We sell radio-control sets to model builders and schools, and want our own standard-size servo to go in the box.
It is a digital hobby servo: a small geared motor that turns a horn to the angle a receiver commands.

1. Volume is 200,000 a year. This is a cheap product, and cost decides close calls.
2. Torque at stall: 3.1 kg cm (0.304 N m) at 4.8 V. It must hold 0.1 N m steadily.
3. Speed without load: 0.21 s per 60° (286°/s) at 4.8 V.
4. Pulses of 1 to 2 ms, every 20 ms, command 45° each way. The output must be free to turn at least 80° each way, and must survive being driven to the end of its travel.
5. Free play at the horn: under 2° when new.
6. It fits the standard panel opening of 41.5 x 21 mm and hangs on four rubber grommets, which need 4.6 mm holes on 49 x 10 mm. There is 30 mm of room behind the mounting face and 20 mm in front, horn and screw included.
7. The output has the Futaba 25T spline, 5.9 mm across, so that customers' horns fit. Supply a horn with 1.5 mm holes for wire push rods that may leave on any side. A rod may pull with the full torque.
8. The lead reaches a receiver 250 mm away and plugs on three 0.64 mm square pins at 2.54 mm (J type, keyed on the signal side, supply in the middle). It will be tugged during installation.
9. Supply is 4.8 V from the receiver. A freshly charged pack may give up to 6 V and must do no damage.
10. Mass: under 50 g.
11. It works in dusty air, indoors and out. No water rating is needed.
12. Customers must be able to open it with a screwdriver and change a stripped gear.

The designer's answer:

**What the horn asks of everything behind it**

The output needs 0.304 N m and 286°/s. The main side load comes from a push rod in the horn's nearest hole. At 7.35 mm from the axis, full torque means 304 / 7.35 = 41 N with the rod square to the horn's arm. A rod that is square at neutral pulls 41 / cos 45° = 58 N at 45°. That pull sits above the case, so it tilts the shaft.

The panel opening sets the width. A 20 x 40.5 mm body leaves 0.5 mm all round, and 1.2 mm walls leave 17.6 mm inside. Every gear must turn in that.

**Motor upright, gears folded above it**

A 17 x 18 mm brushed motor fills the inside width. Laid on its side it would save 1 mm of height but need a right-angle gear stage, so it stands upright, away from the output.

It gives 2.2 mN m at stall and 13,200 rpm free. Less 3% in lead and bridge, and at an assumed 60% gear efficiency, 254:1 gives 2.2 x 0.97 x 254 x 0.6 = 325 N mm. Free speed is 13,200 / 254 = 52 rpm, or 312°/s, which leaves 9% over the target for drag.

Three stages would need 6.3:1 each. With a ten-tooth pinion the wheel has 63 teeth: 19 mm across the pitch circle at module 0.3, 25 mm at 0.4. Neither fits, so there are four stages:

- 9:51, module 0.3
- 10:50, module 0.3
- 10:35, module 0.4
- 16:41, module 0.4

A finer first stage of 10:62 at module 0.25 fits the same centres and gives more torque. But 278:1 brings free speed down to 285°/s, with nothing left for drag.

The train zigzags between two axes. Gears 1 and 3 share a pin in the middle; gear 2 turns directly over the motor. A hood on the gear deck bridges the motor pinion and carries gear 2's pin, and gear 2's hollow hub covers the hood. The whole train takes only two pins.

**Teeth and pins at stall**

The last mesh carries 304 / 8.2 = 37 N on a 4 mm face. The three slower stages have a 25° pressure angle for thicker roots. I estimate 33, 50 and 44 MPa of nominal root bending in stages 2 to 4, against 65 MPa at yield for acetal. That is enough for a stall, not for running at that torque, and is still to be tested. Metal gears would carry more but cost too much here.

The middle pin takes both of gear 3's tooth loads on the same side, 37 + 17 = 54 N. Over the 9.65 mm between its sockets that bends a 1.2 mm pin to about 630 MPa. Soft wire would stay bent, so both pins are hardened 100Cr6.

Backlash goes where it costs least. The fast stages run free with 0.06 and 0.045 mm. The two slow ones keep 0.028 mm, which in the last mesh is 0.028 / 8.2 = 0.2° at the horn.

A long pin pressed into the middle case would need pliers before gear 1 could be changed, so it slips into a 1.23 mm seat and the closed case traps it. In the middle of the moulding limits its foot shifts 0.038 mm when the load reverses. About half of that counts at the last mesh, 0.019 / 8.2 = 0.13° at the horn, and gear 1 adds 0.02° at most.

**Holding the output shaft upright**

The shaft turns in two places 9.8 mm apart, centre to centre. With 58 N at the rod and the teeth pulling the same way, the upper one carries 106 + 12 = 118 N. A plain plastic bore there, with friction of 0.2 at 3 mm radius, would eat 71 N mm, almost a quarter of the torque. A 6 x 10 x 3 mm shielded ball bearing avoids that.

The lower place sees 48 + 29 = 77 N when they pull opposite ways. An oiled bronze bush in the gear runs there on a hollow journal of the case, at 77 / (5 x 2.25) = 6.8 MPa and no more than 14 mm/s. A second ball bearing would not earn its price.

Gear, shaft and spline are one acetal piece. At the spline's root, 5.3 mm across with a 2.1 mm screw hole, the rod bends it to about 58 x 5.6 / 14.3 = 23 MPa.

**Reading the angle where it matters**

The potentiometer sits under the deck in line with the output, and its shaft passes up through the hollow journal. Gearing it from the side would add a mesh's backlash to the reading. A small nylon key joins shaft and gear. It has no play in turning but slides both ways across, so the potentiometer carries hardly any side load.

**Three case parts and four long screws**

A box with a lid would need the gear deck as a separate plate. Here the deck belongs to the middle case, which locates motor, pins, journal and potentiometer in one moulding. Gears go in from above, electronics from below. Top case and cover close on lap joints that slow dust, and four 2 x 28 mm screws from below cut about 4 mm of full thread in the top case.

The top case carries the ears, whose slots run out to the tips, the bearing seat and two stops. These meet a rib on the output gear after 90° each way, at 304 / 6.2 = 49 N under stall torque. They stand 10.4 mm apart, so the 10 mm bearing passes between them when the case is opened.

**How the pieces are made at 200,000 a year**

Case parts are moulded in PBT-GF30, for stiffness, in two-plate moulds without side slides; hence the draft on the walls. Gears are moulded acetal, each filled through three pin gates in sunken wells, so that scars stay off running faces. Moulds scatter more than a press fit allows, so the short pin, motor, potentiometer and bearing are held by small crush ribs.

The motor pinion is brass, turned and hobbed: only 0.35 mm of metal stands between bore and root, and it must grip a 1.5 mm shaft. The bush is sintered. Horn, key and plug housing are moulded PA6. The lead's grommet is EPDM.

The horn is a disc with four rows of three holes, so a rod can leave on any side. As 25 teeth do not divide by four, each row lands at a different quarter of a tooth, which lets the user trim neutral in 3.6° steps.

**Board, lead and plug**

One board lies under the motor. Motor tabs, potentiometer legs and lead are soldered straight into it, and no wire crosses a moving joint. A microcontroller drives a four-transistor bridge, and a 3.3 V regulator feeds the logic. A 0.02 ohm shunt under the bridge, read through a small amplifier, tells the microcontroller the motor's current; it drops 0.02 V at stall, or 0.4% of the torque. The lead has three 26 AWG cores, and the two that carry the supply drop about 0.07 V at 0.85 A. The grommet is squeezed in the lower seam and grips the lead.

**Assembly and repair**

1. Press the short pin into the hood, while an anvil can reach it through the motor's seat, and clip in the potentiometer.
2. Press the pinion on the motor, solder motor and lead to the board, press the unit in from below with a dab of silicone on the motor, solder the potentiometer's legs and seat the grommet.
3. Slide gear 1 under the hood and drop in the long pin.
4. Add gear 2, the output gear with key and bush, gear 3, the bearing and grease.
5. Close the case, drive the screws, and fit label and horn.

For a new gear, take off horn and screws and lift the top case. Gear 1 comes out last, once the long pin is drawn by hand.

**Check against the brief**

- Cost and volume: processes suit 200,000 a year; not costed.
- Stall torque: 0.325 N m calculated against 0.304. The margin is 7% and rests on the assumed efficiency; to be tested.
- Steady 0.1 N m: about 0.28 A, or 0.28² x 5.6 = 0.44 W in the motor; to be tested.
- Speed: 312°/s before drag; to be tested.
- Travel: met, 90° each way to the stops. Command response needs firmware, which is not part of this work; that and impact on the stops are to be tested.
- Play: estimated at 1.7° in the middle of the moulding limits, 0.15° of it from the long pin's slip fit; to be tested. At the loose limit gear 3's bore is 0.0325 mm wider and alone adds 0.0325 x 10.2 / 7 / 8.2 = 0.33°, which makes 2.03°: a miss. Core pins are corrected after first shots, but the bores' upper limit of +0.04 mm must also come down before release.
- Mounting: met, 4.6 mm holes on 49 x 10 mm, 26.6 mm behind the face and 18.0 in front, to the top of the horn screw. The grommet sticks out 1.8 mm, so the servo enters the panel tilted, lead end first.
- Spline and horn: sizes met, 25 teeth on 5.9 mm and 1.5 mm holes. Strength is to be tested, above all at 45°, where a rod that is square to the arm at neutral pulls 41 / cos 45° = 58 N.
- Lead: reach met, about 280 mm; plug met, with three contacts for 0.64 mm pins at 2.54 mm, the key on the signal side and supply in the middle; tug to be tested.
- 6 V: the logic stands it. Without a limit, a stall would give 325 x 6 / 4.8 = 406 N mm and raise the worst tooth stress to 50 x 406 / 304 = 67 MPa, past yield. Held to 0.85 A, as set out below, the motor gives 2.2 x 254 x 0.6 = 335 N mm at the horn and the tooth sees 50 x 335 / 304 = 55 MPa, against 65 at yield; to be tested.
- Mass: met, 42 g.
- Dust: to be tested.
- Repair: met. Gears 2 and 3 lift out with the output gear, and gear 1 follows once its pin is drawn by hand. A customer could not move bearing, key and bush to a new output gear with a screwdriver, so the spare is sold with those three parts fitted, which makes it dearer.

One risk I do not accept: with no limit on the current, a long stall at 4.8 V would put about 4 W into the motor, which could burn fingers or start a fire. So the microcontroller holds the motor to 0.85 A and, once a stall has lasted 2 s, cuts it to 0.28 A, or 0.44 W. Both limits lie in the firmware, which is not part of this work, so no servo ships before a stall test has shown that they work. Whether 2 s is soon enough, and how much of the torque margin the limit takes, are to be tested.

Weak spots that stay open: the long pin's socket in the middle case is only 1.85 mm deep, because the motor lies beneath, and its strength at stall must be worked out before release. The journal is glass-filled, and its wear against the bush needs a life test.

design.py (build123d, millimetres) builds the pieces and their assembly, and ends with product, the parts list, where each made piece names the folder of its shop programs. Its other words: bodies: what moves as one, the first standing still; joins: how the copies of a body hold; joints: a tree, each at 0 in the pose drawn; stops: copies that meet at the end of a range; couples: gears, screws, belts and cables; cables: drawn only; order: each copy with the way it comes from, and how far; show: about six seconds of the product at work; yearly: how many are made in a year; spec: the ratings, loads, sizes and flows of such a product; drives: what moves each axis; tools: tool points with their payload; tolerances: datums, sizes and fits that matter, by piece. Part 1 of 2:

FILE: design.py
"""Digital standard servo, 3.1 kg cm at 4.8 V. The case's length lies along y, with the output and the lead at +y."""

import math

from build123d import *


# Case, outside; heights count from the underside
WIDTH, LENGTH, HEIGHT, CORNER = 20, 40.5, 36.1, 1
DRAFT, TOP_DRAFT = 0.5, 1.5
TOP_SEAM, SHOULDER, LABEL_Z, TURRET_TOP = 24.1, 33, 35.8, 38.6
LOW_SEAM = 5
FOOT_BEVEL = (1.6, 2.2)  # in, up
PLATEAU_FOOT = (17.9, -16.3, 19)  # width, from y, to y
PLATEAU_TOP = (17, -14.2, 18.6)
PAD = (16.4, -0.8, 18.3)
PAD_GROOVE, PAD_GROOVE_DEPTH, PIN_CAP_D = 0.8, 0.2, 4
TURRET_D = 15
TURRET_WELL_D, TURRET_WELL_Z = 9.6, 38  # the horn's hub sinks into it
LABEL_W, LABEL_L, LABEL_T, LABEL_CORNER, LABEL_Y = 15.6, 10.2, 0.2, 0.5, -7.9

# Mounting ears, for the standard servo's panel opening of 41.5 x 21 and its four rubber grommets
EAR_SPAN, EAR_W, EAR_Z, EAR_T = 54.2, 17.2, 26.6, 2.5
MOUNT_PITCH, MOUNT_D, MOUNT_SLOT = (10, 49), 4.6, 2.8
EAR_RIB_SPAN, EAR_RIB_W, EAR_RIB_H = 49, 2, 1

# Case, inside
WALL, FLOOR, INSIDE_R = 1.2, 1, 0.4
TOP_SKIRT, LAP, LOW_SKIRT, LOW_LAP, LAP_PLAY = 0.85, 0.8, 0.55, 0.6, 0.05  # lap joints at the seams, with play on each side
DECK_RIM = 1.7
DECK_TOP, DECK_UNDER = 22.5, 21.3
ROOF = LABEL_Z - WALL
ROOF_FOOT = (15.7, -15.7, 17.9)
ROOF_TOP = (14.9, -13.6, 17.6)
SCREW_PITCH, COLUMN_R = (15.2, 35.6), 1.9
SCREW_SEAT, RECESS_WALL = 2.5, 0.8  # the screws' heads lie in notches at the corners
SCREW_D, SCREW_L = 2, 28
SCREW_CLEAR, SCREW_PILOT = 2.2, 1.6
SCREW_WAIST = (LOW_SEAM + TOP_SEAM) / 2  # the screws' holes widen both ways from here
LEAD_IN = 0.3
RIB_R, RIB_BITE, RIB_ROOM = 0.3, 0.045, 0.1  # crush ribs: their radius, their bite and the room beside them

# Gear train: module, pinion's teeth, wheel's teeth, profile shift (pinion out, wheel in), pressure angle, backlash (in modules, taken off the wheel)
# The two fast stages have room to run free; the two slow ones are close, as they set the horn's play.
STAGE_1 = (0.3, 9, 51, 0.4, 20, 0.2)
STAGE_2 = (0.3, 10, 50, 0.25, 25, 0.15)
STAGE_3 = (0.4, 10, 35, 0.25, 25, 0.07)
STAGE_4 = (0.4, 16, 41, 0.2, 25, 0.07)
OUTPUT_Y = 10.2
MIDDLE_Y = OUTPUT_Y - STAGE_4[0] * (STAGE_4[1] + STAGE_4[2]) / 2
MOTOR_Y = MIDDLE_Y - STAGE_1[0] * (STAGE_1[1] + STAGE_1[2]) / 2
THRUST_GAP, END_PLAY = 0.05, 0.1  # under each gear, and over the top gear of each pin
WHEEL_GAP = 0.5  # between gears that overlap in plan; their float and wobble take 0.32 of it at most
GEAR_1_Z, GEAR_1_FACE = 22.9, 1
GEAR_2_Z, GEAR_2_FACE = GEAR_1_Z + GEAR_1_FACE + WHEEL_GAP, 1.6
GEAR_3_Z, GEAR_3_FACE, GEAR_3_PINION_H = GEAR_2_Z + GEAR_2_FACE + WHEEL_GAP, 2.6, 4.4
GEAR_3_H = GEAR_3_PINION_H + GEAR_3_FACE
GEAR_1_H, GEAR_2_H = GEAR_3_Z - THRUST_GAP - GEAR_1_Z, GEAR_3_Z + GEAR_3_H - GEAR_2_Z
GEAR_2_HUB_D, GEAR_2_HUB_H, GEAR_2_ROOM_D = 9.4, 5.9, 7.3  # hollow, over the hood
GEAR_3_RIM_D, GEAR_3_WEB, GEAR_3_HUB_H = 8.6, GEAR_3_PINION_H + WALL, 5.9  # dished inside the rim; the pin's upper socket reaches into the dish
GATES, GATE_WELL_D, GATE_WELL, GATE_SCAR = 3, 1.4, 0.2, 0.1  # each gear's pin gates break off in wells, clear of all running faces
GEAR_1_GATE_R, GEAR_2_GATE_R, GEAR_3_GATE_R, OUTPUT_GATE_R = 3.2, 4.9, 5.4, 1.65
PINION_Z, PINION_H, PINION_BORE = 22.6, 1.8, 1.49  # a light press on the motor's shaft
PINION_BORE_UNDER = 0.006  # the bore is sized to 1.5 R6, for an h6 shaft
PIN_D, PIN_CHAMFER = 1.2, 0.15
GEAR_BOSS_D, GEAR_BORE = 3.6, PIN_D + 0.03  # the gears run greased on their pins
GEAR_1_BORE = PIN_D + 0.05  # freer, as this gear has no torque to spare and its play hardly shows at the horn
BORE_BAND = [-0.025, 0.04]  # limits of the three bores and of the long pin's seat; their core pins are ground toward the sizes as drawn after first shots
LONG_PIN_Z, LONG_PIN_L = 21, 14
SHORT_PIN_Z, SHORT_PIN_L = 25.2, 9.6
PIN_SOCKET, PIN_END_PLAY = PIN_D + 0.01, 0.2  # the top case slips over the pins
PIN_SEAT, PIN_RIBS, PIN_BITE = PIN_D - 0.01, 4, 0.03  # the short pin is pressed into the hood; crush ribs take up the mould's scatter
LONG_PIN_SEAT = PIN_D + 0.03  # a slip fit, so that the pin can be drawn by hand to change gear 1; the closed case traps it
CENTRE_ZONE = 0.09  # the seats of pins and motor lie within a circle of this diameter; the moulds are corrected after first shots
HOOD_D, HOOD_UNDER, HOOD_TOP, PIN_BOSS_D, HOOD_BOSS_TOP = 6.8, 24.7, 25.7, 3.2, 28.2
END_BOSS_D = 2.6  # the short pin's upper socket is slim, since gear 3's teeth pass beside it
GEAR_1_ROOM_D, GEAR_1_SLIDE = 16.4, 0.7  # gear 1 slides in under the hood

# Output shaft
OUTPUT_Z, OUTPUT_FACE, OUTPUT_RIM_D, OUTPUT_HUB_D = GEAR_3_Z, 4, 13, 10.4
BEARING_BORE, BEARING_D, BEARING_W, BEARING_Z = 6, 10, 3, GEAR_3_Z + GEAR_3_H + WHEEL_GAP  # MR106ZZ
BEARING_SHOULDER_D, BEARING_RIBS = 7, 8
BUSH_BORE, BUSH_D, BUSH_H, BUSH_Z = 5, 8.1, 2.9, GEAR_2_Z
JOURNAL_D, JOURNAL_TOP, JOURNAL_FOOT_D = BUSH_BORE - 0.03, 27, 8  # the journal's diameter is its upper limit: the mould is cut small there and opened toward it
BUSH_FLUTES, BUSH_FLUTE_R, BUSH_FLUTE_DEPTH = 12, 0.7, 0.15  # its seat's straight knurl
KEY_D, KEY_H, KEY_Z, KEY_LUG_W, KEY_LUG_R = 6.4, 1.8, 27.4, 1.2, 2
SPLINE_TEETH, SPLINE_D, SPLINE_ROOT, SPLINE_TOP = 25, 5.9, 5.3, 41.5  # Futaba 25T horn spline
TRAVEL = 90  # each way to the stops
STOP_RIB_W, STOP_RIB_H, STOP_RIB_R = 2.4, 2, 7.2  # on the output gear
STOP_X, STOP_T, STOP_BUTTRESS, STOP_GAP = BEARING_D / 2 + 0.2, 1.2, 3.6, 0.4  # in the top case; the bearing passes between them

# Horn
HORN_D, HORN_T, HORN_TOP = 20.6, 2.2, 43.6
HORN_HUB_D, HORN_Z = 9, 38.3
HORN_GRIP = 0.03  # a push fit on the spline, which stays without play as the nylon takes up moisture
HORN_ROW, HORN_HOLE_PITCH, HORN_HOLE_D = 7.35, 3.5, 1.5
HORN_WELL_D, HORN_SEAT = 5.8, 42.4
HORN_GROOVE, HORN_GROOVE_DEPTH, HORN_RIBS, HORN_RIB_W = (7, 9), 1.1, 8, 0.6
HORN_SCREW_D, HORN_SCREW_L = 2.6, 8
HORN_SCREW_PILOT, HORN_SCREW_CLEAR = 2.1, 2.8
HORN_PILOT_END = HORN_SEAT - HORN_SCREW_L - 1
HORN_TURN = 19 * 360 / SPLINE_TEETH  # the spline sets the rows of holes 3.6 degrees off the case

# Motor and potentiometer
MOTOR_D, MOTOR_L, MOTOR_Z, MOTOR_SHAFT = 17, 18, 21, 1.5
MOTOR_BOSS_D, MOTOR_BOSS_H, MOTOR_TAB_X, MOTOR_TAB_L = 5, 1.4, 6, 1.4
MOTOR_CAP_D, MOTOR_CAP_ROOM = 16, 0.25  # the end cap, and the room that the bottom cover leaves round and under it
CRADLE_T, CRADLE_H = 1, 7
MOTOR_RIBS = (60, 120, 225, 315)  # crush ribs round the can, two on the cradle and two on the screw columns
MOTOR_PAD_W, MOTOR_PAD_PITCH = 6, 11  # on the bottom cover
POT_W, POT_H, POT_PILOT_D, POT_PILOT_H = 11, 6.4, 4, 0.8
POT_SHAFT, POT_FLATS = 3, 1.5
POT_LEG_W, POT_LEG_T, POT_LEG_L = 0.7, 0.3, 14.8  # three legs reach down through the board
POT_LEG_Y, POT_LEG_Z = OUTPUT_Y - POT_W / 2 - 0.8, DECK_UNDER - POT_H + 1.5
CLIP_W, CLIP_T, CLIP_BARB, CLIP_NOSE, CLIP_WINDOW = 4, 0.9, 0.38, 1.4, 1.1
SHUT_OFF = 3  # draft of the clips' sides and windows, where the mould's blades shut on its core
POCKET_W, POCKET_H, POCKET_RIB_PITCH = 8, 2.5, 6.4
SEAT_PLAY, LATCH_PLAY = 0.1, 0.2
CLIP_ROOT, CLIP_Z = POT_W / 2 + SEAT_PLAY + 0.1, DECK_UNDER - POT_H - LATCH_PLAY
MOTOR_SEAT_D = MOTOR_BOSS_D + 0.02  # a pilot, which sets the first mesh
HOOD_ROOM = [(0, MOTOR_Z), (MOTOR_SEAT_D + 2 * LEAD_IN, MOTOR_Z), (MOTOR_SEAT_D, MOTOR_Z + LEAD_IN), (MOTOR_SEAT_D, DECK_TOP), (MOTOR_SEAT_D - 0.4, HOOD_UNDER), (0, HOOD_UNDER)]

# Circuit board
BOARD_W, BOARD_L, BOARD_T = 17, 36, 0.8
BOARD_Z = MOTOR_Z - MOTOR_L - BOARD_T
BOARD_NOTCH_R, BOARD_RIB_Y, BOARD_RIB_X, BOARD_PLAY = 3.1, 13, 7.6, 0.2
BOARD_MOTOR_HOLE, BOARD_TAB_HOLE, BOARD_LEAD_HOLE, BOARD_POT_HOLE = 5.4, 1.8, 0.9, 1.1
LEAD_PAD_Y = 14.8

# Lead and plug; the plug is Futaba's J type, for a receiver's three 0.64 square pins at 2.54
WAY_PITCH, CORE_D = 2.54, 1.2
GROMMET_NECK, GROMMET_FLANGE = (5.6, 3.5), (7.2, 4.6)
GROMMET_NOTCH = (6, 3)  # squeezes the neck's walls by 22%, so that they grip the lead
GROMMET_IN, GROMMET_OUT = 0.8, 1.8
PLUG_L, PLUG_W, PLUG_T, PLUG_NOSE = 13, 7.9, 2.6, (1.2, 0.7)
PLUG_KEY_L, PLUG_KEY_H, PLUG_KEY_T = 8.3, 1, 0.9  # a fin from the nose along the signal side, which meets the keyway before the pins touch
PLUG_LUG_L, PLUG_LUG_H = 1.4, 1.4  # in line with the fin, at the back
PLUG_WAY = (1.45, 1.25)
PLUG_PIN_HOLE, PLUG_MOUTH = 0.8, 1.3
PLUG_WINDOW_X, PLUG_LATCH_X, PLUG_ROOT_X, PLUG_LATCH_W = 4.4, 6, 9, 0.8
PLUG_GROOVE_W, PLUG_GROOVE_Z = 1.1, 0.9  # the lance's way in: its width, and its top under the latch's root
CONTACT_L, CONTACT_BOX_L, CONTACT_T, CONTACT_LANCE = 10.6, 5.4, 0.15, 0.4
PLUG_AT, PLUG_HEADING, PLUG_LEAN = (-63.2, -2.7, 5.5), 21, 18

# The lead's run from the grommet to the plug: x, y, z of the black core, and the roll of the ribbon about it (0 flat, 90 on edge)
LEAD_RUN = [
    (-4.5, 27.8, 3.8, 0), (-12.5, 29.4, 1.5, 0), (-21, 29.5, 1, 0), (-35, 29, 1, 0), (-51, 26, 1.5, 10), (-59.5, 25, 2.3, 40),
    (-64, 26.2, 2.8, 70), (-65.7, 29.8, 3.2, 100), (-63.5, 33.2, 3.2, 125), (-59, 34.2, 3, 140), (-50, 33, 3, 145), (-37, 30.5, 4, 140),
    (-27.5, 30.5, 4.5, 130), (-20.5, 30.2, 5, 115), (-16, 27, 4.8, 95), (-16, 22, 4.5, 80), (-20.5, 18.5, 4.5, 65), (-27, 17.5, 5, 50),
    (-40.5, 17.5, 5.5, 40), (-55, 16, 6, 60), (-62.5, 15.8, 6.2, 80), (-66.5, 17.8, 6.2, 90), (-67.2, 21.8, 6.2, 100), (-63.5, 24.7, 6.2, 100),
    (-52, 24.5, 6, 100), (-39, 23, 6, 95), (-27.5, 24.5, 7.5, 95), (-21, 24, 8.3, 90), (-16.3, 20.7, 8.5, 90), (-16, 15.7, 8.5, 90),
    (-20.5, 11.8, 8.5, 90), (-30.5, 10, 8, 95), (-42, 6.5, 7.3, 105),
]

# Ratings at 4.8 V
VOLTS, STALL_AMPS, STALL_TORQUE, SPEED = 4.8, 0.85, 0.304, 286

ON_FOOT = (Align.CENTER, Align.CENTER, Align.MIN)
HANGING = (Align.CENTER, Align.CENTER, Align.MAX)
LEAN = math.tan(math.radians(DRAFT))
CORNERS = [(i * SCREW_PITCH[0] / 2, j * SCREW_PITCH[1] / 2) for i in (-1, 1) for j in (-1, 1)]


def outline(z, inset=0):
    """The case's plan at height z, set in from its outside."""
    with BuildSketch(Plane.XY.offset(z)) as plan:
        RectangleRounded(WIDTH - 2 * inset, LENGTH - 2 * inset, max(CORNER - inset, 0.4))
    return plan.sketch


def corner_blocks(z, radius):
    """Four blocks that stand this radius inside the screws and run out past the case's corners."""
    reach = 4
    with BuildSketch(Plane.XY.offset(z)) as plan:
        with GridLocations(SCREW_PITCH[0] + reach, SCREW_PITCH[1] + reach, 2, 2):
            RectangleRounded(reach + 2 * radius, reach + 2 * radius, radius)
    return plan.sketch


def room(z, inset=0, column=COLUMN_R):
    """The plan inside the walls, between the screw columns."""
    with BuildSketch(Plane.XY.offset(z)) as plan:
        Rectangle(WIDTH - 2 * (WALL + inset), LENGTH - 2 * (WALL + inset))
        add(corner_blocks(0, column + inset), mode=Mode.SUBTRACT)
        fillet([v for v in plan.vertices() if abs(v.X) > WIDTH / 2 - WALL - inset - 0.01 or abs(v.Y) > LENGTH / 2 - WALL - inset - 0.01], INSIDE_R)
    return plan.sketch


def panel(z, size, radius):
    width, start, end = size
    with BuildSketch(Plane.XY.offset(z)) as plan:
        with Locations((0, (start + end) / 2)):
            RectangleRounded(width, end - start, radius)
    return plan.sketch


def turned(points, x=0, y=0, mode=Mode.ADD):
    """Revolves a half section about the upright through x, y. Its corners are (diameter, z) or (diameter, z, rounding)."""
    with BuildSketch(Plane.XZ.shift_origin((x, 0, 0)).offset(-y)) as half:
        Polygon(*[(p[0] / 2, p[1]) for p in points], align=None)
        for d, z, radius in (p for p in points if len(p) == 3):
            fillet(half.vertices().sort_by_distance((d / 2, z, 0))[0], radius)
    return revolve(half.sketch, Axis((x, y, 0), (0, 0, 1)), mode=mode)


def bore(d, mouth, bottom, x=0, y=0, lead=LEAD_IN, narrowing=0):
    """A hole from height mouth to height bottom, with a lead-in chamfer."""
    inward = math.copysign(lead, bottom - mouth)
    turned([(0, mouth), (d + 2 * lead, mouth), (d, mouth + inward), (d - narrowing, bottom), (0, bottom)], x, y, Mode.SUBTRACT)


def pin_seat(mouth, bottom, y):
    """A socket whose crush ribs grip a gear pin."""
    with BuildSketch(Plane.XY.offset(bottom)) as section:
        with Locations((0, y)):
            Circle(PIN_SEAT / 2)
            with PolarLocations(PIN_D / 2 - PIN_BITE + RIB_R, PIN_RIBS, start_angle=45):
                Circle(RIB_R, mode=Mode.SUBTRACT)
    extrude(section.sketch, mouth - bottom, dir=(0, 0, 1), mode=Mode.SUBTRACT)
    turned([(0, mouth), (PIN_D + 2 * PIN_CHAMFER, mouth), (0, mouth - PIN_D / 2 - PIN_CHAMFER)], y=y, mode=Mode.SUBTRACT)


def gate_places(radius):
    return [polar(radius, 2 * math.pi * k / GATES - math.pi / 2) for k in range(GATES)]


def gate_wells(radius, z):
    """Sinks a gear's gates into its face at height z."""
    with Locations(*[(x, y, z) for x, y in gate_places(radius)]):
        Cylinder(GATE_WELL_D / 2, 2 * GATE_WELL, mode=Mode.SUBTRACT)


def polar(radius, angle):
    return radius * math.cos(angle), radius * math.sin(angle)


def involute_gear(z, module, teeth, shift, pressure_angle, thinning, toward):
    """A spur gear's section at height z, with one tooth pointing at the angle toward."""
    pressure = math.radians(pressure_angle)
    pitch = module * teeth / 2
    base, root, tip = pitch * math.cos(pressure), pitch + module * (shift - 1.25), pitch + module * (shift + 1)
    foot = root + 0.22 * module  # the rounded root ends here
    start = max(base, foot)
    half_at_base = (math.pi / 2 + 2 * shift * math.tan(pressure) - thinning) / teeth + math.tan(pressure) - pressure

    def half(radius):
        roll = math.acos(min(base / radius, 1))
        return half_at_base - math.tan(roll) + roll

    radii = [start + (tip - start) * (k / 4) ** 1.5 for k in range(5)]
    step = 2 * math.pi / teeth
    with BuildLine() as tooth:
        for side in (-1, 1):
            flank = [polar(r, side * half(r)) for r in radii]
            ThreePointArc(*flank[:3])
            ThreePointArc(*flank[2:])
            if foot < base:
                Line(polar(foot, side * half(start)), flank[0])
        ThreePointArc(polar(tip, -half(tip)), polar(tip, 0), polar(tip, half(tip)))
        ThreePointArc(polar(foot, half(start)), polar(root, step / 2), polar(foot, step - half(start)))
    with BuildSketch(Plane.XY.offset(z)) as section:
        make_face([edge.rotate(Axis.Z, toward + k * 360 / teeth) for k in range(teeth) for edge in tooth.edges()])
    return section.sketch


def pinion(z, stage, tooth_toward):
    module, teeth, _, shift, pressure_angle, _ = stage
    return involute_gear(z, module, teeth, shift, pressure_angle, 0, tooth_toward)


def wheel(z, stage, gap_toward):
    module, _, teeth, shift, pressure_angle, backlash = stage
    return involute_gear(z, module, teeth, -shift, pressure_angle, backlash, gap_toward + 180 / teeth)


def spline(z, play=0):
    """Section of the Futaba 25T spline."""
    step = 2 * math.pi / SPLINE_TEETH
    tooth = [(SPLINE_ROOT, -0.4), (SPLINE_D, -0.1), (SPLINE_D, 0.1), (SPLINE_ROOT, 0.4)]
    with BuildSketch(Plane.XY.offset(z)) as section:
        Polygon(*[polar((d + play) / 2, (k + part) * step) for k in range(SPLINE_TEETH) for d, part in tooth], align=None)
    return section.sketch


def grommet_section(y, size, z=0):
    with BuildSketch(Plane.XZ.offset(-y)) as section:
        with Locations((0, z)):
            RectangleRounded(*size, 0.6)
    return section.sketch


def clip_window(z, side, into_clip=0):
    """Section at height z of the way from one clip's barb up through the deck."""
    lean = math.tan(math.radians(SHUT_OFF))
    across = CLIP_WINDOW + lean * (z - CLIP_Z) + into_clip
    with BuildSketch(Plane.XY.offset(z)) as section:
        with Locations((side * (CLIP_ROOT + into_clip - across / 2), OUTPUT_Y)):
            Rectangle(across, CLIP_W + 2 * lean * (z - DECK_UNDER))
    return section.sketch


def make_top_case():
    under_shoulder, ear_top = SHOULDER - WALL, EAR_Z + EAR_T
    with BuildPart() as case:
        extrude(outline(TOP_SEAM), EAR_Z - TOP_SEAM)
        extrude(outline(EAR_Z), SHOULDER - EAR_Z, taper=TOP_DRAFT)
        fillet(case.edges().group_by(Axis.Z)[-1], 0.5)
        loft([panel(SHOULDER, PLATEAU_FOOT, 0.8), panel(LABEL_Z, PLATEAU_TOP, 0.8)], ruled=True)
        fillet(case.edges().group_by(Axis.Z)[-1], 0.25)
        # Pad round the turret, parted from the label's pad by a groove that runs round the cap of the middle pin
        extrude(panel(LABEL_Z, PAD, 0.8), HEIGHT - LABEL_Z)
        with BuildSketch(Plane.XY.offset(LABEL_Z - PAD_GROOVE_DEPTH)):
            with Locations((0, PAD[1] - PAD_GROOVE / 2)):
                Rectangle(WIDTH, PAD_GROOVE)
            with Locations((0, MIDDLE_Y)):
                Circle(PIN_CAP_D / 2 + PAD_GROOVE)
                Circle(PIN_CAP_D / 2, mode=Mode.SUBTRACT)
            with Locations((0, PAD[1] - PAD_GROOVE)):
                Rectangle(WIDTH, PIN_CAP_D, align=(Align.CENTER, Align.MAX), mode=Mode.SUBTRACT)
        extrude(amount=1, mode=Mode.SUBTRACT)
        with Locations((0, MIDDLE_Y, LABEL_Z)):
            Cylinder(PIN_CAP_D / 2, 1, align=ON_FOOT, mode=Mode.SUBTRACT)
        with Locations((0, LABEL_Y, LABEL_Z)):
            Box(LABEL_W + 0.2, LABEL_L + 0.2, 2 * LABEL_T, mode=Mode.SUBTRACT)
        with BuildSketch(Plane.XY.offset(HEIGHT)):
            with Locations((0, OUTPUT_Y)):
                Circle(TURRET_D / 2)
        extrude(amount=TURRET_TOP - HEIGHT, taper=1)
        fillet(case.edges().group_by(Axis.Z)[-1], 0.3)

        # Ears, with a rib between each pair of slotted holes
        with BuildSketch(Plane.XY.offset(EAR_Z)):
            RectangleRounded(EAR_W, EAR_SPAN, 0.8)
        extrude(amount=EAR_T, taper=1)
        with BuildSketch(Plane.XY.offset(EAR_Z)):
            with GridLocations(*MOUNT_PITCH, 2, 2):
                Circle(MOUNT_D / 2)
            with GridLocations(MOUNT_PITCH[0], EAR_SPAN, 2, 2):
                Rectangle(MOUNT_SLOT, EAR_SPAN - MOUNT_PITCH[1])
        extrude(amount=EAR_T, mode=Mode.SUBTRACT)
        with BuildSketch(Plane.XY.offset(ear_top)):
            SlotOverall(EAR_RIB_SPAN, EAR_RIB_W, rotation=90)
        extrude(amount=EAR_RIB_H, taper=5)
        rib_tops = case.faces().filter_by(Plane.XY).filter_by_position(Axis.Z, ear_top + EAR_RIB_H / 2, SHOULDER - 1)
        fillet([e for e in rib_tops.edges() if abs(e.center().Y) > LENGTH / 2], 0.4)

        # Gear room, with the rebate for the middle case's lip
        extrude(outline(TOP_SEAM, TOP_SKIRT), LAP, mode=Mode.SUBTRACT)
        with BuildPart(mode=Mode.SUBTRACT) as gear_room:
            loft([room(TOP_SEAM + LAP), room(under_shoulder, LEAN * (under_shoulder - TOP_SEAM))], ruled=True)
            fillet(gear_room.edges().group_by(Axis.Z)[-1], INSIDE_R - 0.1)
        with BuildPart(mode=Mode.SUBTRACT) as attic:
            loft([panel(under_shoulder, ROOF_FOOT, 0.6), panel(ROOF, ROOF_TOP, 0.6)], ruled=True)
            fillet(attic.edges().group_by(Axis.Z)[-1], INSIDE_R)
            extrude(corner_blocks(under_shoulder, COLUMN_R + INSIDE_R), ROOF - under_shoulder, mode=Mode.SUBTRACT)
        for x, y in CORNERS:
            bore(SCREW_PILOT, TOP_SEAM + LAP, SCREW_SEAT + SCREW_L + 0.8, x, y, lead=0.2)

        # Sockets for the gear pins; their faces hold the gears down
        for y, boss, hub, top in ((MIDDLE_Y, PIN_BOSS_D, GEAR_3_Z + GEAR_3_HUB_H, LONG_PIN_Z + LONG_PIN_L),
                                  (MOTOR_Y, END_BOSS_D, GEAR_2_Z + GEAR_2_H, SHORT_PIN_Z + SHORT_PIN_L)):
            turned([(0, hub + END_PLAY), (boss, hub + END_PLAY), (boss + 0.8, ROOF), (0, ROOF)], y=y)
            bore(PIN_SOCKET, hub + END_PLAY, top + PIN_END_PLAY, y=y, lead=0.25)

        # End stops for the output gear's rib, each tied to the wall and backed by a buttress
        stop_z, stop_y = OUTPUT_Z + OUTPUT_FACE + STOP_GAP, OUTPUT_Y - STOP_RIB_W / 2
        for low, high, span in ((stop_z, SHOULDER, PLATEAU_FOOT[0] - 0.2), (SHOULDER, ROOF, ROOF_FOOT[0])):
            with BuildSketch(Plane.XY.offset(low)):
                with Locations((STOP_X, stop_y)):
                    Rectangle(span / 2 - STOP_X, STOP_T, align=(Align.MIN, Align.MAX))
                    Rectangle(STOP_T, STOP_BUTTRESS, align=(Align.MIN, Align.MAX))
                mirror(about=Plane.YZ)
            extrude(amount=high - low, dir=(0, 0, 1))

        # Bearing seat; its shoulder bears on the outer ring only
        seat_top, shaft_hole = BEARING_Z + BEARING_W, BEARING_BORE + 0.4
        turned([(0, BEARING_Z), (BEARING_D + 2 * WALL, BEARING_Z), (BEARING_D + 2 * WALL + 0.4, ROOF), (0, ROOF)], y=OUTPUT_Y)
        bore(BEARING_D, BEARING_Z, seat_top, y=OUTPUT_Y)
        turned([(0, seat_top), (BEARING_D - 1.2, seat_top), (BEARING_D - 1.4, seat_top + 0.2), (shaft_hole, seat_top + 0.2), (shaft_hole, TURRET_WELL_Z),
                (TURRET_WELL_D, TURRET_WELL_Z), (TURRET_WELL_D + 0.2, TURRET_TOP), (0, TURRET_TOP)], y=OUTPUT_Y, mode=Mode.SUBTRACT)
    return case.part


def make_middle_case():
    lip_z, lip_top = LOW_SEAM - LOW_LAP, TOP_SEAM + LAP
    pot_side, barb = POT_W / 2 + SEAT_PLAY, POT_W / 2 - CLIP_BARB
    with BuildPart() as case:
        extrude(outline(LOW_SEAM), TOP_SEAM - LOW_SEAM, taper=DRAFT)
        # Lips, gear deck and screw columns
        extrude(outline(lip_z, LOW_SKIRT + LAP_PLAY), LOW_LAP)
        chamfer(case.edges().group_by(Axis.Z)[0], LEAD_IN / 2)
        extrude(outline(TOP_SEAM, TOP_SKIRT + LAP_PLAY), LAP)
        chamfer(case.edges().group_by(Axis.Z)[-1], LEAD_IN)
        extrude(room(DECK_TOP, DECK_RIM - WALL, COLUMN_R + WALL - DECK_RIM + 0.1), lip_top - DECK_TOP, mode=Mode.SUBTRACT)
        with BuildPart(mode=Mode.SUBTRACT) as motor_room:
            loft([room(lip_z), room(DECK_UNDER, LEAN * (DECK_UNDER - lip_z))], ruled=True)
            fillet(motor_room.edges().group_by(Axis.Z)[-1], INSIDE_R - 0.1)
        mouth = SCREW_CLEAR + 2 * LEAN * (SCREW_WAIST - lip_z)
        for x, y in CORNERS:
            turned([(0, lip_z), (mouth, lip_z), (SCREW_CLEAR, SCREW_WAIST), (mouth, lip_top), (0, lip_top)], x, y, Mode.SUBTRACT)
        extrude(grommet_section(LENGTH / 2 - 2 * WALL, GROMMET_NOTCH, LOW_SEAM), 3 * WALL, dir=(0, 1, 0), mode=Mode.SUBTRACT)

        # Hood over the motor pinion, open toward gear 1; it carries the short pin
        with BuildSketch(Plane.XY.offset(DECK_TOP)):
            with Locations((0, MOTOR_Y)):
                Circle(HOOD_D / 2)
            with Locations((0, MIDDLE_Y)):
                Circle(GEAR_1_ROOM_D / 2, mode=Mode.SUBTRACT)
        extrude(amount=HOOD_TOP - DECK_TOP, taper=1)
        # Motor seat and cradle
        turned([(0, MOTOR_Z), (MOTOR_BOSS_D + 3, MOTOR_Z), (MOTOR_BOSS_D + 3.4, DECK_UNDER), (0, DECK_UNDER)], y=MOTOR_Y)
        turned(HOOD_ROOM, y=MOTOR_Y, mode=Mode.SUBTRACT)
        turned([(0, HOOD_UNDER), (PIN_BOSS_D, HOOD_UNDER), (PIN_BOSS_D - 0.1, HOOD_BOSS_TOP), (0, HOOD_BOSS_TOP)], y=MOTOR_Y)
        pin_seat(HOOD_BOSS_TOP, SHORT_PIN_Z, MOTOR_Y)
        wing_y = MOTOR_Y + 0.75 * MOTOR_D / 2
        with BuildSketch(Plane.XY.offset(DECK_UNDER)):
            with Locations((0, MOTOR_Y)):
                Circle(MOTOR_D / 2 + SEAT_PLAY + CRADLE_T)
            with Locations((0, wing_y)):
                Rectangle(WIDTH, 2 * MOTOR_D, align=(Align.CENTER, Align.MAX), mode=Mode.SUBTRACT)
                Rectangle(WIDTH - WALL, CRADLE_T, align=(Align.CENTER, Align.MIN))
            with Locations((0, MOTOR_Y)):
                Circle(MOTOR_D / 2 + SEAT_PLAY, mode=Mode.SUBTRACT)
        extrude(amount=CRADLE_H, dir=(0, 0, -1), taper=DRAFT)
        rib_foot = DECK_UNDER - CRADLE_H + 2 * LEAD_IN
        for angle in MOTOR_RIBS:
            x, y = polar(MOTOR_D / 2 - RIB_BITE + RIB_R, math.radians(angle))
            turned([(0, DECK_UNDER), (2 * RIB_R, DECK_UNDER), (2 * (RIB_R - LEAN * (DECK_UNDER - rib_foot)), rib_foot), (0, rib_foot - LEAD_IN)], x, MOTOR_Y + y)

        # Socket of the long pin, on which gear 1 stands; it runs through the deck into a boss on the cradle
        thrust = GEAR_1_Z - THRUST_GAP
        turned([(0, DECK_TOP), (GEAR_BOSS_D + 0.4, DECK_TOP), (GEAR_BOSS_D, thrust), (0, thrust)], y=MIDDLE_Y)
        with BuildSketch(Plane.XY.offset(DECK_UNDER)):
            with Locations((0, MIDDLE_Y)):
                Circle(GEAR_BOSS_D / 2)
            with Locations((0, MOTOR_Y)):
                Circle(MOTOR_D / 2 + SEAT_PLAY + CRADLE_T / 2, mode=Mode.SUBTRACT)
        extrude(amount=DECK_UNDER - LONG_PIN_Z + FLOOR, dir=(0, 0, -1))
        bore(LONG_PIN_SEAT, thrust, LONG_PIN_Z, y=MIDDLE_Y, lead=PIN_CHAMFER)

        # Hollow journal of the output gear, on a foot that is cut back for gear 1
        with BuildSketch(Plane.XY.offset(DECK_TOP)):
            with Locations((0, OUTPUT_Y)):
                Circle(JOURNAL_FOOT_D / 2)
            with Locations((0, MIDDLE_Y + GEAR_1_SLIDE / 2)):
                Circle(GEAR_1_ROOM_D / 2 + GEAR_1_SLIDE / 3, mode=Mode.SUBTRACT)
        extrude(amount=BUSH_Z - END_PLAY - DECK_TOP)
        with Locations((0, (OUTPUT_Y + LENGTH / 2 - WALL) / 2, DECK_TOP)):
            Box(1, LENGTH / 2 - WALL - OUTPUT_Y, 0.8, align=ON_FOOT)
        turned([(0, DECK_TOP), (JOURNAL_D, DECK_TOP), (JOURNAL_D, JOURNAL_TOP - 0.2), (JOURNAL_D - 0.4, JOURNAL_TOP), (0, JOURNAL_TOP)], y=OUTPUT_Y)
        bore(POT_PILOT_D + SEAT_PLAY, DECK_UNDER, DECK_UNDER + POT_PILOT_H + 0.2, y=OUTPUT_Y)
        bore(POT_SHAFT + 0.35, DECK_UNDER, JOURNAL_TOP, y=OUTPUT_Y, narrowing=0.1)

        # Potentiometer's pocket: two walls whose crush ribs keep it from turning, and two clips, each with a window over its barb
        with BuildSketch(Plane.XY.offset(DECK_UNDER)):
            with Locations((0, OUTPUT_Y)):
                with GridLocations(0, 2 * pot_side + 1, 1, 2):
                    Rectangle(POCKET_W, 1)
        extrude(amount=POCKET_H, dir=(0, 0, -1), taper=1)
        rib_y, rib_end = POT_W / 2 - RIB_BITE + RIB_R, DECK_UNDER - POCKET_H + LEAD_IN
        for x in (-POCKET_RIB_PITCH / 2, POCKET_RIB_PITCH / 2):
            for y in (OUTPUT_Y - rib_y, OUTPUT_Y + rib_y):
                turned([(0, DECK_UNDER), (2 * RIB_R, DECK_UNDER), (2 * RIB_R, rib_end + 2 * LEAD_IN), (0, rib_end)], x, y)
        with BuildPart():
            with BuildSketch(Plane.XZ.offset(-OUTPUT_Y)):
                Polygon((CLIP_ROOT, DECK_UNDER), (pot_side, CLIP_Z), (barb, CLIP_Z), (barb, CLIP_Z - 0.2), (CLIP_ROOT, CLIP_Z - CLIP_NOSE),
                        (CLIP_ROOT + CLIP_T - 0.1, CLIP_Z - CLIP_NOSE), (CLIP_ROOT + CLIP_T, DECK_UNDER), align=None)
                mirror(about=Plane.YZ)
            extrude(amount=CLIP_W / 2, both=True)
            with BuildSketch(Plane.XY.offset(DECK_UNDER)):
                with Locations((0, OUTPUT_Y)):
                    Rectangle(WIDTH, CLIP_W)
            extrude(amount=DECK_UNDER - CLIP_Z + CLIP_NOSE, dir=(0, 0, -1), taper=SHUT_OFF, mode=Mode.INTERSECT)
        for side in (-1, 1):
            loft([clip_window(DECK_UNDER, side), clip_window(DECK_TOP, side)], ruled=True, mode=Mode.SUBTRACT)

        # Two ribs set the board's height at the lead's end
        board_top, rib_w = BOARD_Z + BOARD_T, WIDTH / 2 - WALL - BOARD_RIB_X
        with BuildSketch(Plane.XY.offset(DECK_UNDER)):
            with Locations((0, BOARD_RIB_Y)):
                with GridLocations(2 * BOARD_RIB_X + rib_w + 0.1, 0, 2, 1):
                    Rectangle(rib_w + 0.5, WALL)
        extrude(amount=DECK_UNDER - lip_z, dir=(0, 0, -1), taper=DRAFT)
        with Locations((0, BOARD_RIB_Y, board_top)):
            with GridLocations(2 * BOARD_RIB_X + rib_w - 0.2, 0, 2, 1):
                Box(rib_w - 0.2, 0.8, lip_z - board_top, align=ON_FOOT)
    return case.part


def make_bottom_cover():
    bevel_in, bevel_up = FOOT_BEVEL
    over_heads, recess = SCREW_SEAT + RECESS_WALL, COLUMN_R + 0.1
    with BuildPart() as cover:
        loft([outline(0, bevel_in), outline(bevel_up, LEAN * (LOW_SEAM - bevel_up)), outline(LOW_SEAM)], ruled=True)
        extrude(corner_blocks(0, recess), SCREW_SEAT, mode=Mode.SUBTRACT)
        # Rebate, screw posts and four ribs that back the board
        extrude(outline(LOW_SEAM - LOW_LAP, LOW_SKIRT), LOW_LAP, mode=Mode.SUBTRACT)
        extrude(room(over_heads), LOW_SEAM - over_heads, mode=Mode.SUBTRACT)
        loft([room(over_heads, 0, recess + RECESS_WALL), room(bevel_up, 0.05, recess + RECESS_WALL), room(FLOOR, 0.7, recess + 0.3)], ruled=True, mode=Mode.SUBTRACT)
        # The two screw posts beside the motor are cut back for its end cap
        with Locations((0, MOTOR_Y, MOTOR_Z - MOTOR_L - MOTOR_CAP_ROOM)):
            Cylinder(MOTOR_CAP_D / 2 + MOTOR_CAP_ROOM, LOW_SEAM, align=ON_FOOT, mode=Mode.SUBTRACT)
        with Locations((0, 0, FLOOR)):
            with GridLocations(2 * BOARD_RIB_X + 1.4, 2 * BOARD_RIB_Y, 2, 2):
                Box(1.4, 0.8, BOARD_Z - BOARD_PLAY - FLOOR, align=ON_FOOT)
        # Two pads stand just clear of the board under the motor, and catch that if a knock shifts it in its crush ribs
        with Locations((0, MOTOR_Y, FLOOR)):
            with GridLocations(0, MOTOR_PAD_PITCH, 1, 2):
                Box(MOTOR_PAD_W, 0.8, BOARD_Z - BOARD_PLAY - FLOOR, align=ON_FOOT)
        with Locations(*CORNERS):
            Cylinder(SCREW_CLEAR / 2, LOW_SEAM, align=ON_FOOT, mode=Mode.SUBTRACT)
        extrude(grommet_section(LENGTH / 2 - 2 * WALL, GROMMET_NOTCH, LOW_SEAM), 3 * WALL, dir=(0, 1, 0), mode=Mode.SUBTRACT)
    return cover.part


def make_label():
    with BuildPart() as label:
        with BuildSketch():
            RectangleRounded(LABEL_W, LABEL_L, LABEL_CORNER)
        extrude(amount=LABEL_T)
    return label.part


def make_motor_pinion():
    with BuildPart() as gear:
        extrude(pinion(0, STAGE_1, 0), PINION_H)
        Cylinder(PINION_BORE / 2, PINION_H, align=ON_FOOT, mode=Mode.SUBTRACT)
    return gear.part


def make_gear_1():
    with BuildPart() as gear:
        extrude(wheel(0, STAGE_1, -90), GEAR_1_FACE)
        extrude(pinion(GEAR_1_FACE, STAGE_2, -90), GEAR_1_H - GEAR_1_FACE)
        bore(GEAR_1_BORE, GEAR_1_H, 0, lead=0.1)
        gate_wells(GEAR_1_GATE_R, 0)
    return gear.part


def make_gear_2():
    boss_z, ceiling = HOOD_BOSS_TOP + THRUST_GAP - GEAR_2_Z, GEAR_2_HUB_H - WALL
    with BuildPart() as gear:
        extrude(wheel(0, STAGE_2, 90), GEAR_2_FACE)
        turned([(0, 0), (GEAR_2_HUB_D + 2, 0), (GEAR_2_HUB_D + 2, GEAR_2_FACE), (GEAR_2_HUB_D, GEAR_2_FACE, 0.4), (GEAR_2_HUB_D - 0.2, GEAR_2_HUB_H, 0.8), (0, GEAR_2_HUB_H)])
        extrude(pinion(GEAR_2_HUB_H, STAGE_3, 90), GEAR_2_H - GEAR_2_HUB_H)
        turned([(0, 0), (GEAR_2_ROOM_D, 0), (GEAR_2_ROOM_D - 0.2, ceiling, 0.4), (GEAR_BOSS_D + 0.2, ceiling, 0.4), (GEAR_BOSS_D, boss_z), (0, boss_z)], mode=Mode.SUBTRACT)
        bore(GEAR_BORE, boss_z, GEAR_2_H, lead=0.2)
        gate_wells(GEAR_2_GATE_R, 0)
    return gear.part


def make_gear_3():
    with BuildPart() as gear:
        extrude(pinion(0, STAGE_4, 90), GEAR_3_PINION_H)
        extrude(wheel(GEAR_3_PINION_H, STAGE_3, -90), GEAR_3_FACE)
        turned([(0, GEAR_3_H), (0, GEAR_3_HUB_H), (GEAR_BOSS_D, GEAR_3_HUB_H), (GEAR_BOSS_D + 0.4, GEAR_3_WEB, 0.3), (GEAR_3_RIM_D - 0.4, GEAR_3_WEB, 0.4),
                (GEAR_3_RIM_D, GEAR_3_H)], mode=Mode.SUBTRACT)
        bore(GEAR_BORE, 0, GEAR_3_H, lead=0.2)
        gate_wells(GEAR_3_GATE_R, GEAR_3_H)
    return gear.part


def make_output_gear():
    """Wheel, shaft, spline and stop rib in one; z = 0 is the rim of the bush's seat."""
    face, face_top = OUTPUT_Z - BUSH_Z, OUTPUT_Z + OUTPUT_FACE - BUSH_Z
    shoulder, neck, top = BEARING_Z - BUSH_Z, TURRET_WELL_Z - BUSH_Z, SPLINE_TOP - BUSH_Z
    ceiling, hub = KEY_Z + KEY_H + GATE_SCAR + END_PLAY - BUSH_Z, OUTPUT_HUB_D
    shaft, pilot_end = BEARING_BORE - 0.02, HORN_PILOT_END - BUSH_Z
    with BuildPart() as gear:
        extrude(wheel(face, STAGE_4, -90), OUTPUT_FACE)
        turned([(0, 0), (hub, 0), (hub + 0.05, face), (0, face)])
        turned([(hub + 0.05, face), (hub + 0.2, ceiling, 0.4), (OUTPUT_RIM_D - 0.2, ceiling, 0.4), (OUTPUT_RIM_D, face)], mode=Mode.SUBTRACT)
        turned([(0, ceiling), (hub, ceiling), (hub, face_top), (BEARING_SHOULDER_D + 0.2, face_top, 0.25), (BEARING_SHOULDER_D, shoulder),
                (shaft, shoulder), (shaft, neck), (0, neck)])
        # Crush ribs under the bearing
        with BuildSketch(Plane.XY.offset(shoulder)):
            with PolarLocations(BEARING_BORE / 2 + RIB_BITE - RIB_R, BEARING_RIBS):
                Circle(RIB_R)
        extrude(amount=BEARING_W)
        extrude(spline(neck), top - neck)
        turned([(SPLINE_ROOT - 0.1, top), (SPLINE_D + 0.1, top - 0.4), (SPLINE_D + 0.1, top)], mode=Mode.SUBTRACT)
        with BuildSketch(Plane.XY.offset(face_top)):
            Rectangle(STOP_RIB_W, STOP_RIB_R, align=(Align.CENTER, Align.MIN))
            Circle(STOP_RIB_R, mode=Mode.INTERSECT)
        extrude(amount=STOP_RIB_H)
        # Seats of the bush and of the key, which two lugs drive
        bore(BUSH_D - 2 * RIB_BITE, 0, BUSH_H)
        with BuildSketch():
            with PolarLocations(BUSH_D / 2 + BUSH_FLUTE_DEPTH - BUSH_FLUTE_R, BUSH_FLUTES):
                Circle(BUSH_FLUTE_R)
        extrude(amount=BUSH_H, mode=Mode.SUBTRACT)
        with BuildSketch(Plane.XY.offset(BUSH_H)):
            Circle(KEY_D / 2 + END_PLAY)
            with GridLocations(2 * KEY_LUG_R + 2, 0, 2, 1):
                Rectangle(2, KEY_LUG_W, mode=Mode.SUBTRACT)
        extrude(amount=ceiling - BUSH_H, mode=Mode.SUBTRACT)
        bore(POT_SHAFT + 0.4, ceiling, pilot_end, lead=0.1, narrowing=0.2)
        turned([(0, pilot_end), (HORN_SCREW_PILOT + 0.14, pilot_end), (HORN_SCREW_PILOT, top), (0, top)], mode=Mode.SUBTRACT)
        gate_wells(OUTPUT_GATE_R, top)
    return gear.part


def make_lower_bush():
    """Each chamfer ends in a land, so that the punches have no feather edge."""
    edge = 0.15
    end = [(BUSH_BORE, edge), (BUSH_BORE + 2 * edge, edge), (BUSH_BORE + 4 * edge, 0), (BUSH_D - 4 * edge, 0), (BUSH_D - 2 * edge, edge), (BUSH_D, edge)]
    with BuildPart() as bush:
        turned(end + [(d, BUSH_H - z) for d, z in reversed(end)])
    return bush.part


def make_potentiometer_key():
    """Takes the potentiometer's flats in its slot and the gear's lugs in its notches. Crush ribs leave no play in turning; it slides along both."""
    slot, back = (POT_FLATS + 2 * RIB_ROOM, POT_SHAFT + 4 * RIB_ROOM), 2 * (RIB_R - RIB_BITE)
    with BuildPart() as key:
        with BuildSketch():
            Circle(KEY_D / 2)
            Rectangle(*slot, mode=Mode.SUBTRACT)
            with GridLocations(2 * (KEY_LUG_R + 1 - 2 * RIB_ROOM), 0, 2, 1):
                Rectangle(2, KEY_LUG_W + 2 * RIB_ROOM, mode=Mode.SUBTRACT)
            with GridLocations(POT_FLATS + back, POT_SHAFT / 2, 2, 2):
                Circle(RIB_R)
            with GridLocations(KEY_LUG_R + KEY_D / 2 - 2 * RIB_ROOM, KEY_LUG_W + back, 2, 2):
                Circle(RIB_R)
        extrude(amount=KEY_H)
        with BuildSketch():
            Rectangle(slot[0] + LEAD_IN, slot[1] + LEAD_IN)
        extrude(amount=LEAD_IN + RIB_ROOM, taper=45, mode=Mode.SUBTRACT)
    return key.part


def make_horn():
    """z = 0 is the underside of the hub."""
    top, seat, socket = HORN_TOP - HORN_Z, HORN_SEAT - HORN_Z, SPLINE_TOP - HORN_Z
    with BuildPart() as horn:
        turned([(0, 0), (HORN_HUB_D - 0.4, 0), (HORN_HUB_D, top - HORN_T, 0.6), (HORN_D, top - HORN_T), (HORN_D - 0.1, top - 0.1), (HORN_D - 0.3, top), (0, top)])
        extrude(spline(0, -HORN_GRIP), socket, mode=Mode.SUBTRACT)
        turned([(0, 0), (SPLINE_D + 0.2, 0), (SPLINE_ROOT, 0.4), (0, 0.4)], mode=Mode.SUBTRACT)
        # Screw's well
        turned([(0, socket), (HORN_SCREW_CLEAR, socket), (HORN_SCREW_CLEAR, seat), (HORN_WELL_D - 0.2, seat, 0.3), (HORN_WELL_D, top), (0, top)], mode=Mode.SUBTRACT)
        with BuildSketch(Plane.XY.offset(top)):
            Circle(HORN_GROOVE[1] / 2)
            Circle(HORN_GROOVE[0] / 2, mode=Mode.SUBTRACT)
            with PolarLocations(sum(HORN_GROOVE) / 4, HORN_RIBS):
                Rectangle(2, HORN_RIB_W, mode=Mode.SUBTRACT)
        extrude(amount=-HORN_GROOVE_DEPTH, mode=Mode.SUBTRACT)
        # Four rows of three holes for wire push rods
        with BuildSketch(Plane.XY.offset(top)):
            with PolarLocations(HORN_ROW, 4):
                with GridLocations(0, HORN_HOLE_PITCH, 1, 3):
                    Circle(HORN_HOLE_D / 2)
        extrude(amount=-HORN_T, mode=Mode.SUBTRACT)
    return horn.part


def make_pin(length):
    end = PIN_D - 2 * PIN_CHAMFER
    with BuildPart() as pin:
        turned([(0, 0), (end, 0), (PIN_D, PIN_CHAMFER), (PIN_D, length - PIN_CHAMFER), (end, length), (0, length)])
    return pin.part


def make_long_pin():
    return make_pin(LONG_PIN_L)


def make_short_pin():
    return make_pin(SHORT_PIN_L)


def make_circuit_board():
    with BuildPart() as board:
        with BuildSketch():
            Rectangle(BOARD_W, BOARD_L)
            add(corner_blocks(0, BOARD_NOTCH_R), mode=Mode.SUBTRACT)
            with Locations((0, MOTOR_Y)):
                Circle(BOARD_MOTOR_HOLE / 2, mode=Mode.SUBTRACT)
                with GridLocations(2 * MOTOR_TAB_X, 0, 2, 1):
                    Circle(BOARD_TAB_HOLE / 2, mode=Mode.SUBTRACT)
            for y, hole in ((LEAD_PAD_Y, BOARD_LEAD_HOLE), (POT_LEG_Y, BOARD_POT_HOLE)):
                with Locations((0, y)):
                    with GridLocations(WAY_PITCH, 0, 3, 1):
                        Circle(hole / 2, mode=Mode.SUBTRACT)
        extrude(amount=BOARD_T)
    return board.part


def make_lead_grommet():
    """y = 0 is the outside of the case's wall."""
    nose = (GROMMET_FLANGE[0] - 1, GROMMET_FLANGE[1] - 1)
    with BuildPart() as grommet:
        loft([grommet_section(0, GROMMET_FLANGE), grommet_section(GROMMET_OUT, nose)])
        extrude(grommet_section(-WALL, GROMMET_NECK), WALL, dir=(0, 1, 0))
        extrude(grommet_section(-WALL, GROMMET_FLANGE), GROMMET_IN, dir=(0, -1, 0))
        with BuildSketch(Plane.XZ):
            SlotOverall(3 * CORE_D, CORE_D)
        extrude(amount=GROMMET_OUT + WALL, both=True, mode=Mode.SUBTRACT)
    return grommet.part


def plug_ways():
    """The three contact ways, from the front wall to the open back."""
    wide, high = PLUG_WAY
    grow = 2 * LEAN * (PLUG_L - PLUG_NOSE[0])
    with BuildPart() as ways:
        with BuildSketch(Plane.YZ.offset(PLUG_L)):
            with GridLocations(WAY_PITCH, 0, 3, 1):
                Rectangle(wide + grow, high + grow)
        extrude(amount=PLUG_NOSE[0] - PLUG_L, taper=DRAFT)
        # A groove takes each lance past the latch's root and runs out as a ramp, so that the latch is lifted near its tip
        stations = ((PLUG_LATCH_X, high / 2), (PLUG_ROOT_X, PLUG_GROOVE_Z), (PLUG_L, PLUG_GROOVE_Z + LEAN * (PLUG_L - PLUG_ROOT_X)))
        for y in (-WAY_PITCH, 0, WAY_PITCH):
            for x, top in stations:
                with BuildSketch(Plane.YZ.offset(x)):
                    with Locations((y, 0)):
                        Rectangle(PLUG_GROOVE_W + 2 * LEAN * (x - PLUG_LATCH_X), top, align=(Align.CENTER, Align.MIN))
            loft(ruled=True)
    return ways.part


def plug_pin_holes():
    """The receiver's pins enter through three funnels."""
    with BuildPart() as holes:
        with BuildSketch(Plane.YZ):
            with GridLocations(WAY_PITCH, 0, 3, 1):
                Rectangle(PLUG_MOUTH, PLUG_MOUTH)
        extrude(amount=(PLUG_MOUTH - PLUG_PIN_HOLE) / 2, taper=45)
        with BuildSketch(Plane.YZ):
            with GridLocations(WAY_PITCH, 0, 3, 1):
                Rectangle(PLUG_PIN_HOLE, PLUG_PIN_HOLE)
        extrude(amount=PLUG_NOSE[0])
    return holes.part

def make_plug_housing():
    """x runs from the nose to the back, the ground way lies at +y and the latches at +z."""
    side, (nose_l, nose_w) = -PLUG_W / 2, PLUG_NOSE
    with BuildPart() as plug:
        Box(PLUG_L, PLUG_W, PLUG_T, align=(Align.MIN, Align.CENTER, Align.CENTER))
        with BuildSketch():
            Polygon((0, side), (nose_l, side), (0, side + nose_w), align=None)
            mirror(about=Plane.XZ)
        extrude(amount=PLUG_T, both=True, mode=Mode.SUBTRACT)
        with BuildSketch(Plane.XY.offset(PLUG_T / 2)):
            Polygon((0, side + nose_w), (nose_l, side - PLUG_KEY_H), (PLUG_KEY_L - PLUG_KEY_H, side - PLUG_KEY_H), (PLUG_KEY_L, side), (nose_l, side), align=None)
            with Locations((PLUG_L, side)):
                Rectangle(PLUG_LUG_L, PLUG_LUG_H, align=(Align.MAX, Align.MAX))
        extrude(amount=PLUG_KEY_T, dir=(0, 0, -1))
        add(plug_ways(), mode=Mode.SUBTRACT)
        add(plug_pin_holes(), mode=Mode.SUBTRACT)
        with BuildSketch():
            with Locations((PLUG_WINDOW_X, 0)):
                with GridLocations(0, WAY_PITCH, 1, 3):
                    Rectangle(PLUG_ROOT_X - PLUG_WINDOW_X, PLUG_WAY[0], align=(Align.MIN, Align.CENTER))
            with Locations((PLUG_LATCH_X, 0)):
                with GridLocations(0, WAY_PITCH, 1, 3):
                    Rectangle(PLUG_ROOT_X - PLUG_LATCH_X, PLUG_LATCH_W, align=(Align.MIN, Align.CENTER), mode=Mode.SUBTRACT)
        extrude(amount=PLUG_T, mode=Mode.SUBTRACT)
    return plug.part


def make_plug_contact():
    """Crimp socket as crimped; x = 0 is its front."""
    wide, high = (size - SEAT_PLAY for size in PLUG_WAY)
    lance_x = PLUG_LATCH_X - PLUG_NOSE[0] - LATCH_PLAY
    with BuildPart() as contact:
        Box(CONTACT_BOX_L, wide, high, align=(Align.MIN, Align.CENTER, Align.CENTER))
        Box(CONTACT_BOX_L, wide - 2 * CONTACT_T, high - 2 * CONTACT_T, align=(Align.MIN, Align.CENTER, Align.CENTER), mode=Mode.SUBTRACT)
        with BuildSketch(Plane.XZ):
            Polygon((lance_x - 1.2, high / 2), (lance_x, high / 2), (lance_x, high / 2 + CONTACT_LANCE), align=None)
        extrude(amount=PLUG_LATCH_W / 2, both=True)
        with Locations((0, 0, -high / 2)):
            Box(CONTACT_L, 0.8, CONTACT_T, align=(Align.MIN, Align.CENTER, Align.MIN))
        with Locations((CONTACT_BOX_L + 0.8, 0, -high / 2)):
            Box(2, 1, 0.8, align=(Align.MIN, Align.CENTER, Align.MIN))  # barrel on the conductor
        with Locations((CONTACT_L, 0, 0)):
            Box(1.4, wide, high, align=(Align.MAX, Align.CENTER, Align.CENTER))  # wings round the insulation
            Cylinder(high / 2 - CONTACT_T, 2.8, rotation=(0, 90, 0), mode=Mode.SUBTRACT)
    return contact.part


def make_motor_can():
    """z = 0 is the front face."""
    with BuildPart() as motor:
        Cylinder(MOTOR_D / 2, MOTOR_L - 1, align=HANGING)
        fillet(motor.edges().group_by(Axis.Z)[-1], 0.8)
        Cylinder(MOTOR_CAP_D / 2, MOTOR_L, align=HANGING)  # end cap
        Cylinder(MOTOR_BOSS_D / 2, MOTOR_BOSS_H, align=ON_FOOT)
        with Locations((0, 0, -MOTOR_L)):
            Cylinder(MOTOR_BOSS_D / 2, 1, align=HANGING)
            with GridLocations(2 * MOTOR_TAB_X, 0, 2, 1):
                Box(0.3, 1.5, MOTOR_TAB_L, align=HANGING)
        with Locations((0, 0, -MOTOR_L)):
            Cylinder(MOTOR_SHAFT / 2 + 0.02, MOTOR_L + MOTOR_BOSS_H, align=ON_FOOT, mode=Mode.SUBTRACT)
    return motor.part


def make_motor_shaft():
    with BuildPart() as shaft:
        with Locations((0, 0, END_PLAY - MOTOR_L)):
            Cylinder(MOTOR_SHAFT / 2, MOTOR_L - END_PLAY + PINION_Z + PINION_H - MOTOR_Z, align=ON_FOOT)
        chamfer(shaft.edges().group_by(Axis.Z)[-1], 0.15)
    return shaft.part


def make_potentiometer_body():
    """z = 0 is the face that lies against the deck."""
    leg_y, leg_z = POT_LEG_Y - OUTPUT_Y - POT_LEG_T / 2, POT_LEG_Z - DECK_UNDER
    with BuildPart() as pot:
        Box(POT_W, POT_W, POT_H, align=HANGING)
        fillet(pot.edges().filter_by(Axis.Z), 0.8)
        Cylinder(POT_PILOT_D / 2, POT_PILOT_H, align=ON_FOOT)
        with Locations((0, leg_y, leg_z)):
            with GridLocations(WAY_PITCH, 0, 3, 1):
                Box(POT_LEG_W, 1.2, POT_LEG_T, align=(Align.CENTER, Align.MIN, Align.MAX))
                Box(POT_LEG_W, POT_LEG_T, POT_LEG_L, align=(Align.CENTER, Align.MIN, Align.MAX))
        chamfer(pot.edges().group_by(Axis.Z)[0].filter_by(Axis.Y), 0.25)
        Cylinder(POT_SHAFT / 2 + 0.02, POT_H + 2, mode=Mode.SUBTRACT)
    return pot.part


def make_potentiometer_shaft():
    flats, top = JOURNAL_TOP - DECK_UNDER, KEY_Z + KEY_H + 0.4 - DECK_UNDER
    with BuildPart() as shaft:
        with Locations((0, 0, -POT_H / 2 - 0.9)):
            Cylinder(POT_SHAFT / 2, top + POT_H / 2 + 0.9, align=ON_FOOT)
        chamfer(shaft.edges().group_by(Axis.Z)[-1], 0.2)
        with Locations((0, 0, flats)):
            with GridLocations(POT_FLATS + POT_SHAFT, 0, 2, 1):
                Box(POT_SHAFT, POT_SHAFT, top - flats, align=ON_FOOT, mode=Mode.SUBTRACT)
    return shaft.part


def make_bearing_inner_ring():
    with BuildPart() as ring:
        Cylinder(BEARING_BORE / 2 + 0.6, BEARING_W, align=ON_FOOT)
        Cylinder(BEARING_BORE / 2, BEARING_W, align=ON_FOOT, mode=Mode.SUBTRACT)
    return ring.part


def make_bearing_outer_ring():
    """With its balls and both shields."""
    shield, land = BEARING_BORE + 1.24, BEARING_D - 1.2
    with BuildPart() as ring:
        turned([(shield, 0.2), (land, 0.2), (land, 0), (BEARING_D - 0.2, 0), (BEARING_D, 0.1), (BEARING_D, BEARING_W - 0.1), (BEARING_D - 0.2, BEARING_W),
                (land, BEARING_W), (land, BEARING_W - 0.2), (shield, BEARING_W - 0.2)])
    return ring.part


def make_tapping_screw(d, length):
    """Pan head with a cross recess; z = 0 is the face that bears."""
    head, rim, crown = 1.9 * d, 0.45 * d, 0.83 * d
    with BuildPart() as screw:
        with BuildSketch(Plane.XZ):
            with BuildLine():
                Polyline((0.3 * d, crown), (0, crown), (0, -length), (0.1 * d, -length), (d / 2, 0.8 * d - length), (d / 2, 0), (head / 2, 0), (head / 2, rim))
                RadiusArc((head / 2, rim), (0.3 * d, crown), -d)
            make_face()
        revolve(axis=Axis.Z)
        for plane in (Plane.XZ, Plane.YZ):
            with BuildSketch(plane):
                Polygon((-0.52 * d, crown), (-0.12 * d, 0.2 * d), (0.12 * d, 0.2 * d), (0.52 * d, crown), align=None)
            extrude(amount=0.12 * d, both=True, mode=Mode.SUBTRACT)
    return screw.part


def make_case_screw():
    return make_tapping_screw(SCREW_D, SCREW_L)


def make_horn_screw():
    return make_tapping_screw(HORN_SCREW_D, HORN_SCREW_L)


PLUG_PLACE = Pos(PLUG_AT) * Rot(0, 0, PLUG_HEADING) * Rot(90 + PLUG_LEAN, 0, 0)


def on_plug(x, y):
    return (PLUG_PLACE * Pos(x, y, 0)).position


def bends(points):
    """Each inner point with the way that a line through them all runs there."""
    for before, here, after in zip(points, points[1:], points[2:]):
        back, ahead = here - before, after - here
        yield here, (back * (ahead.length / back.length) + ahead * (back.length / ahead.length)).normalized()
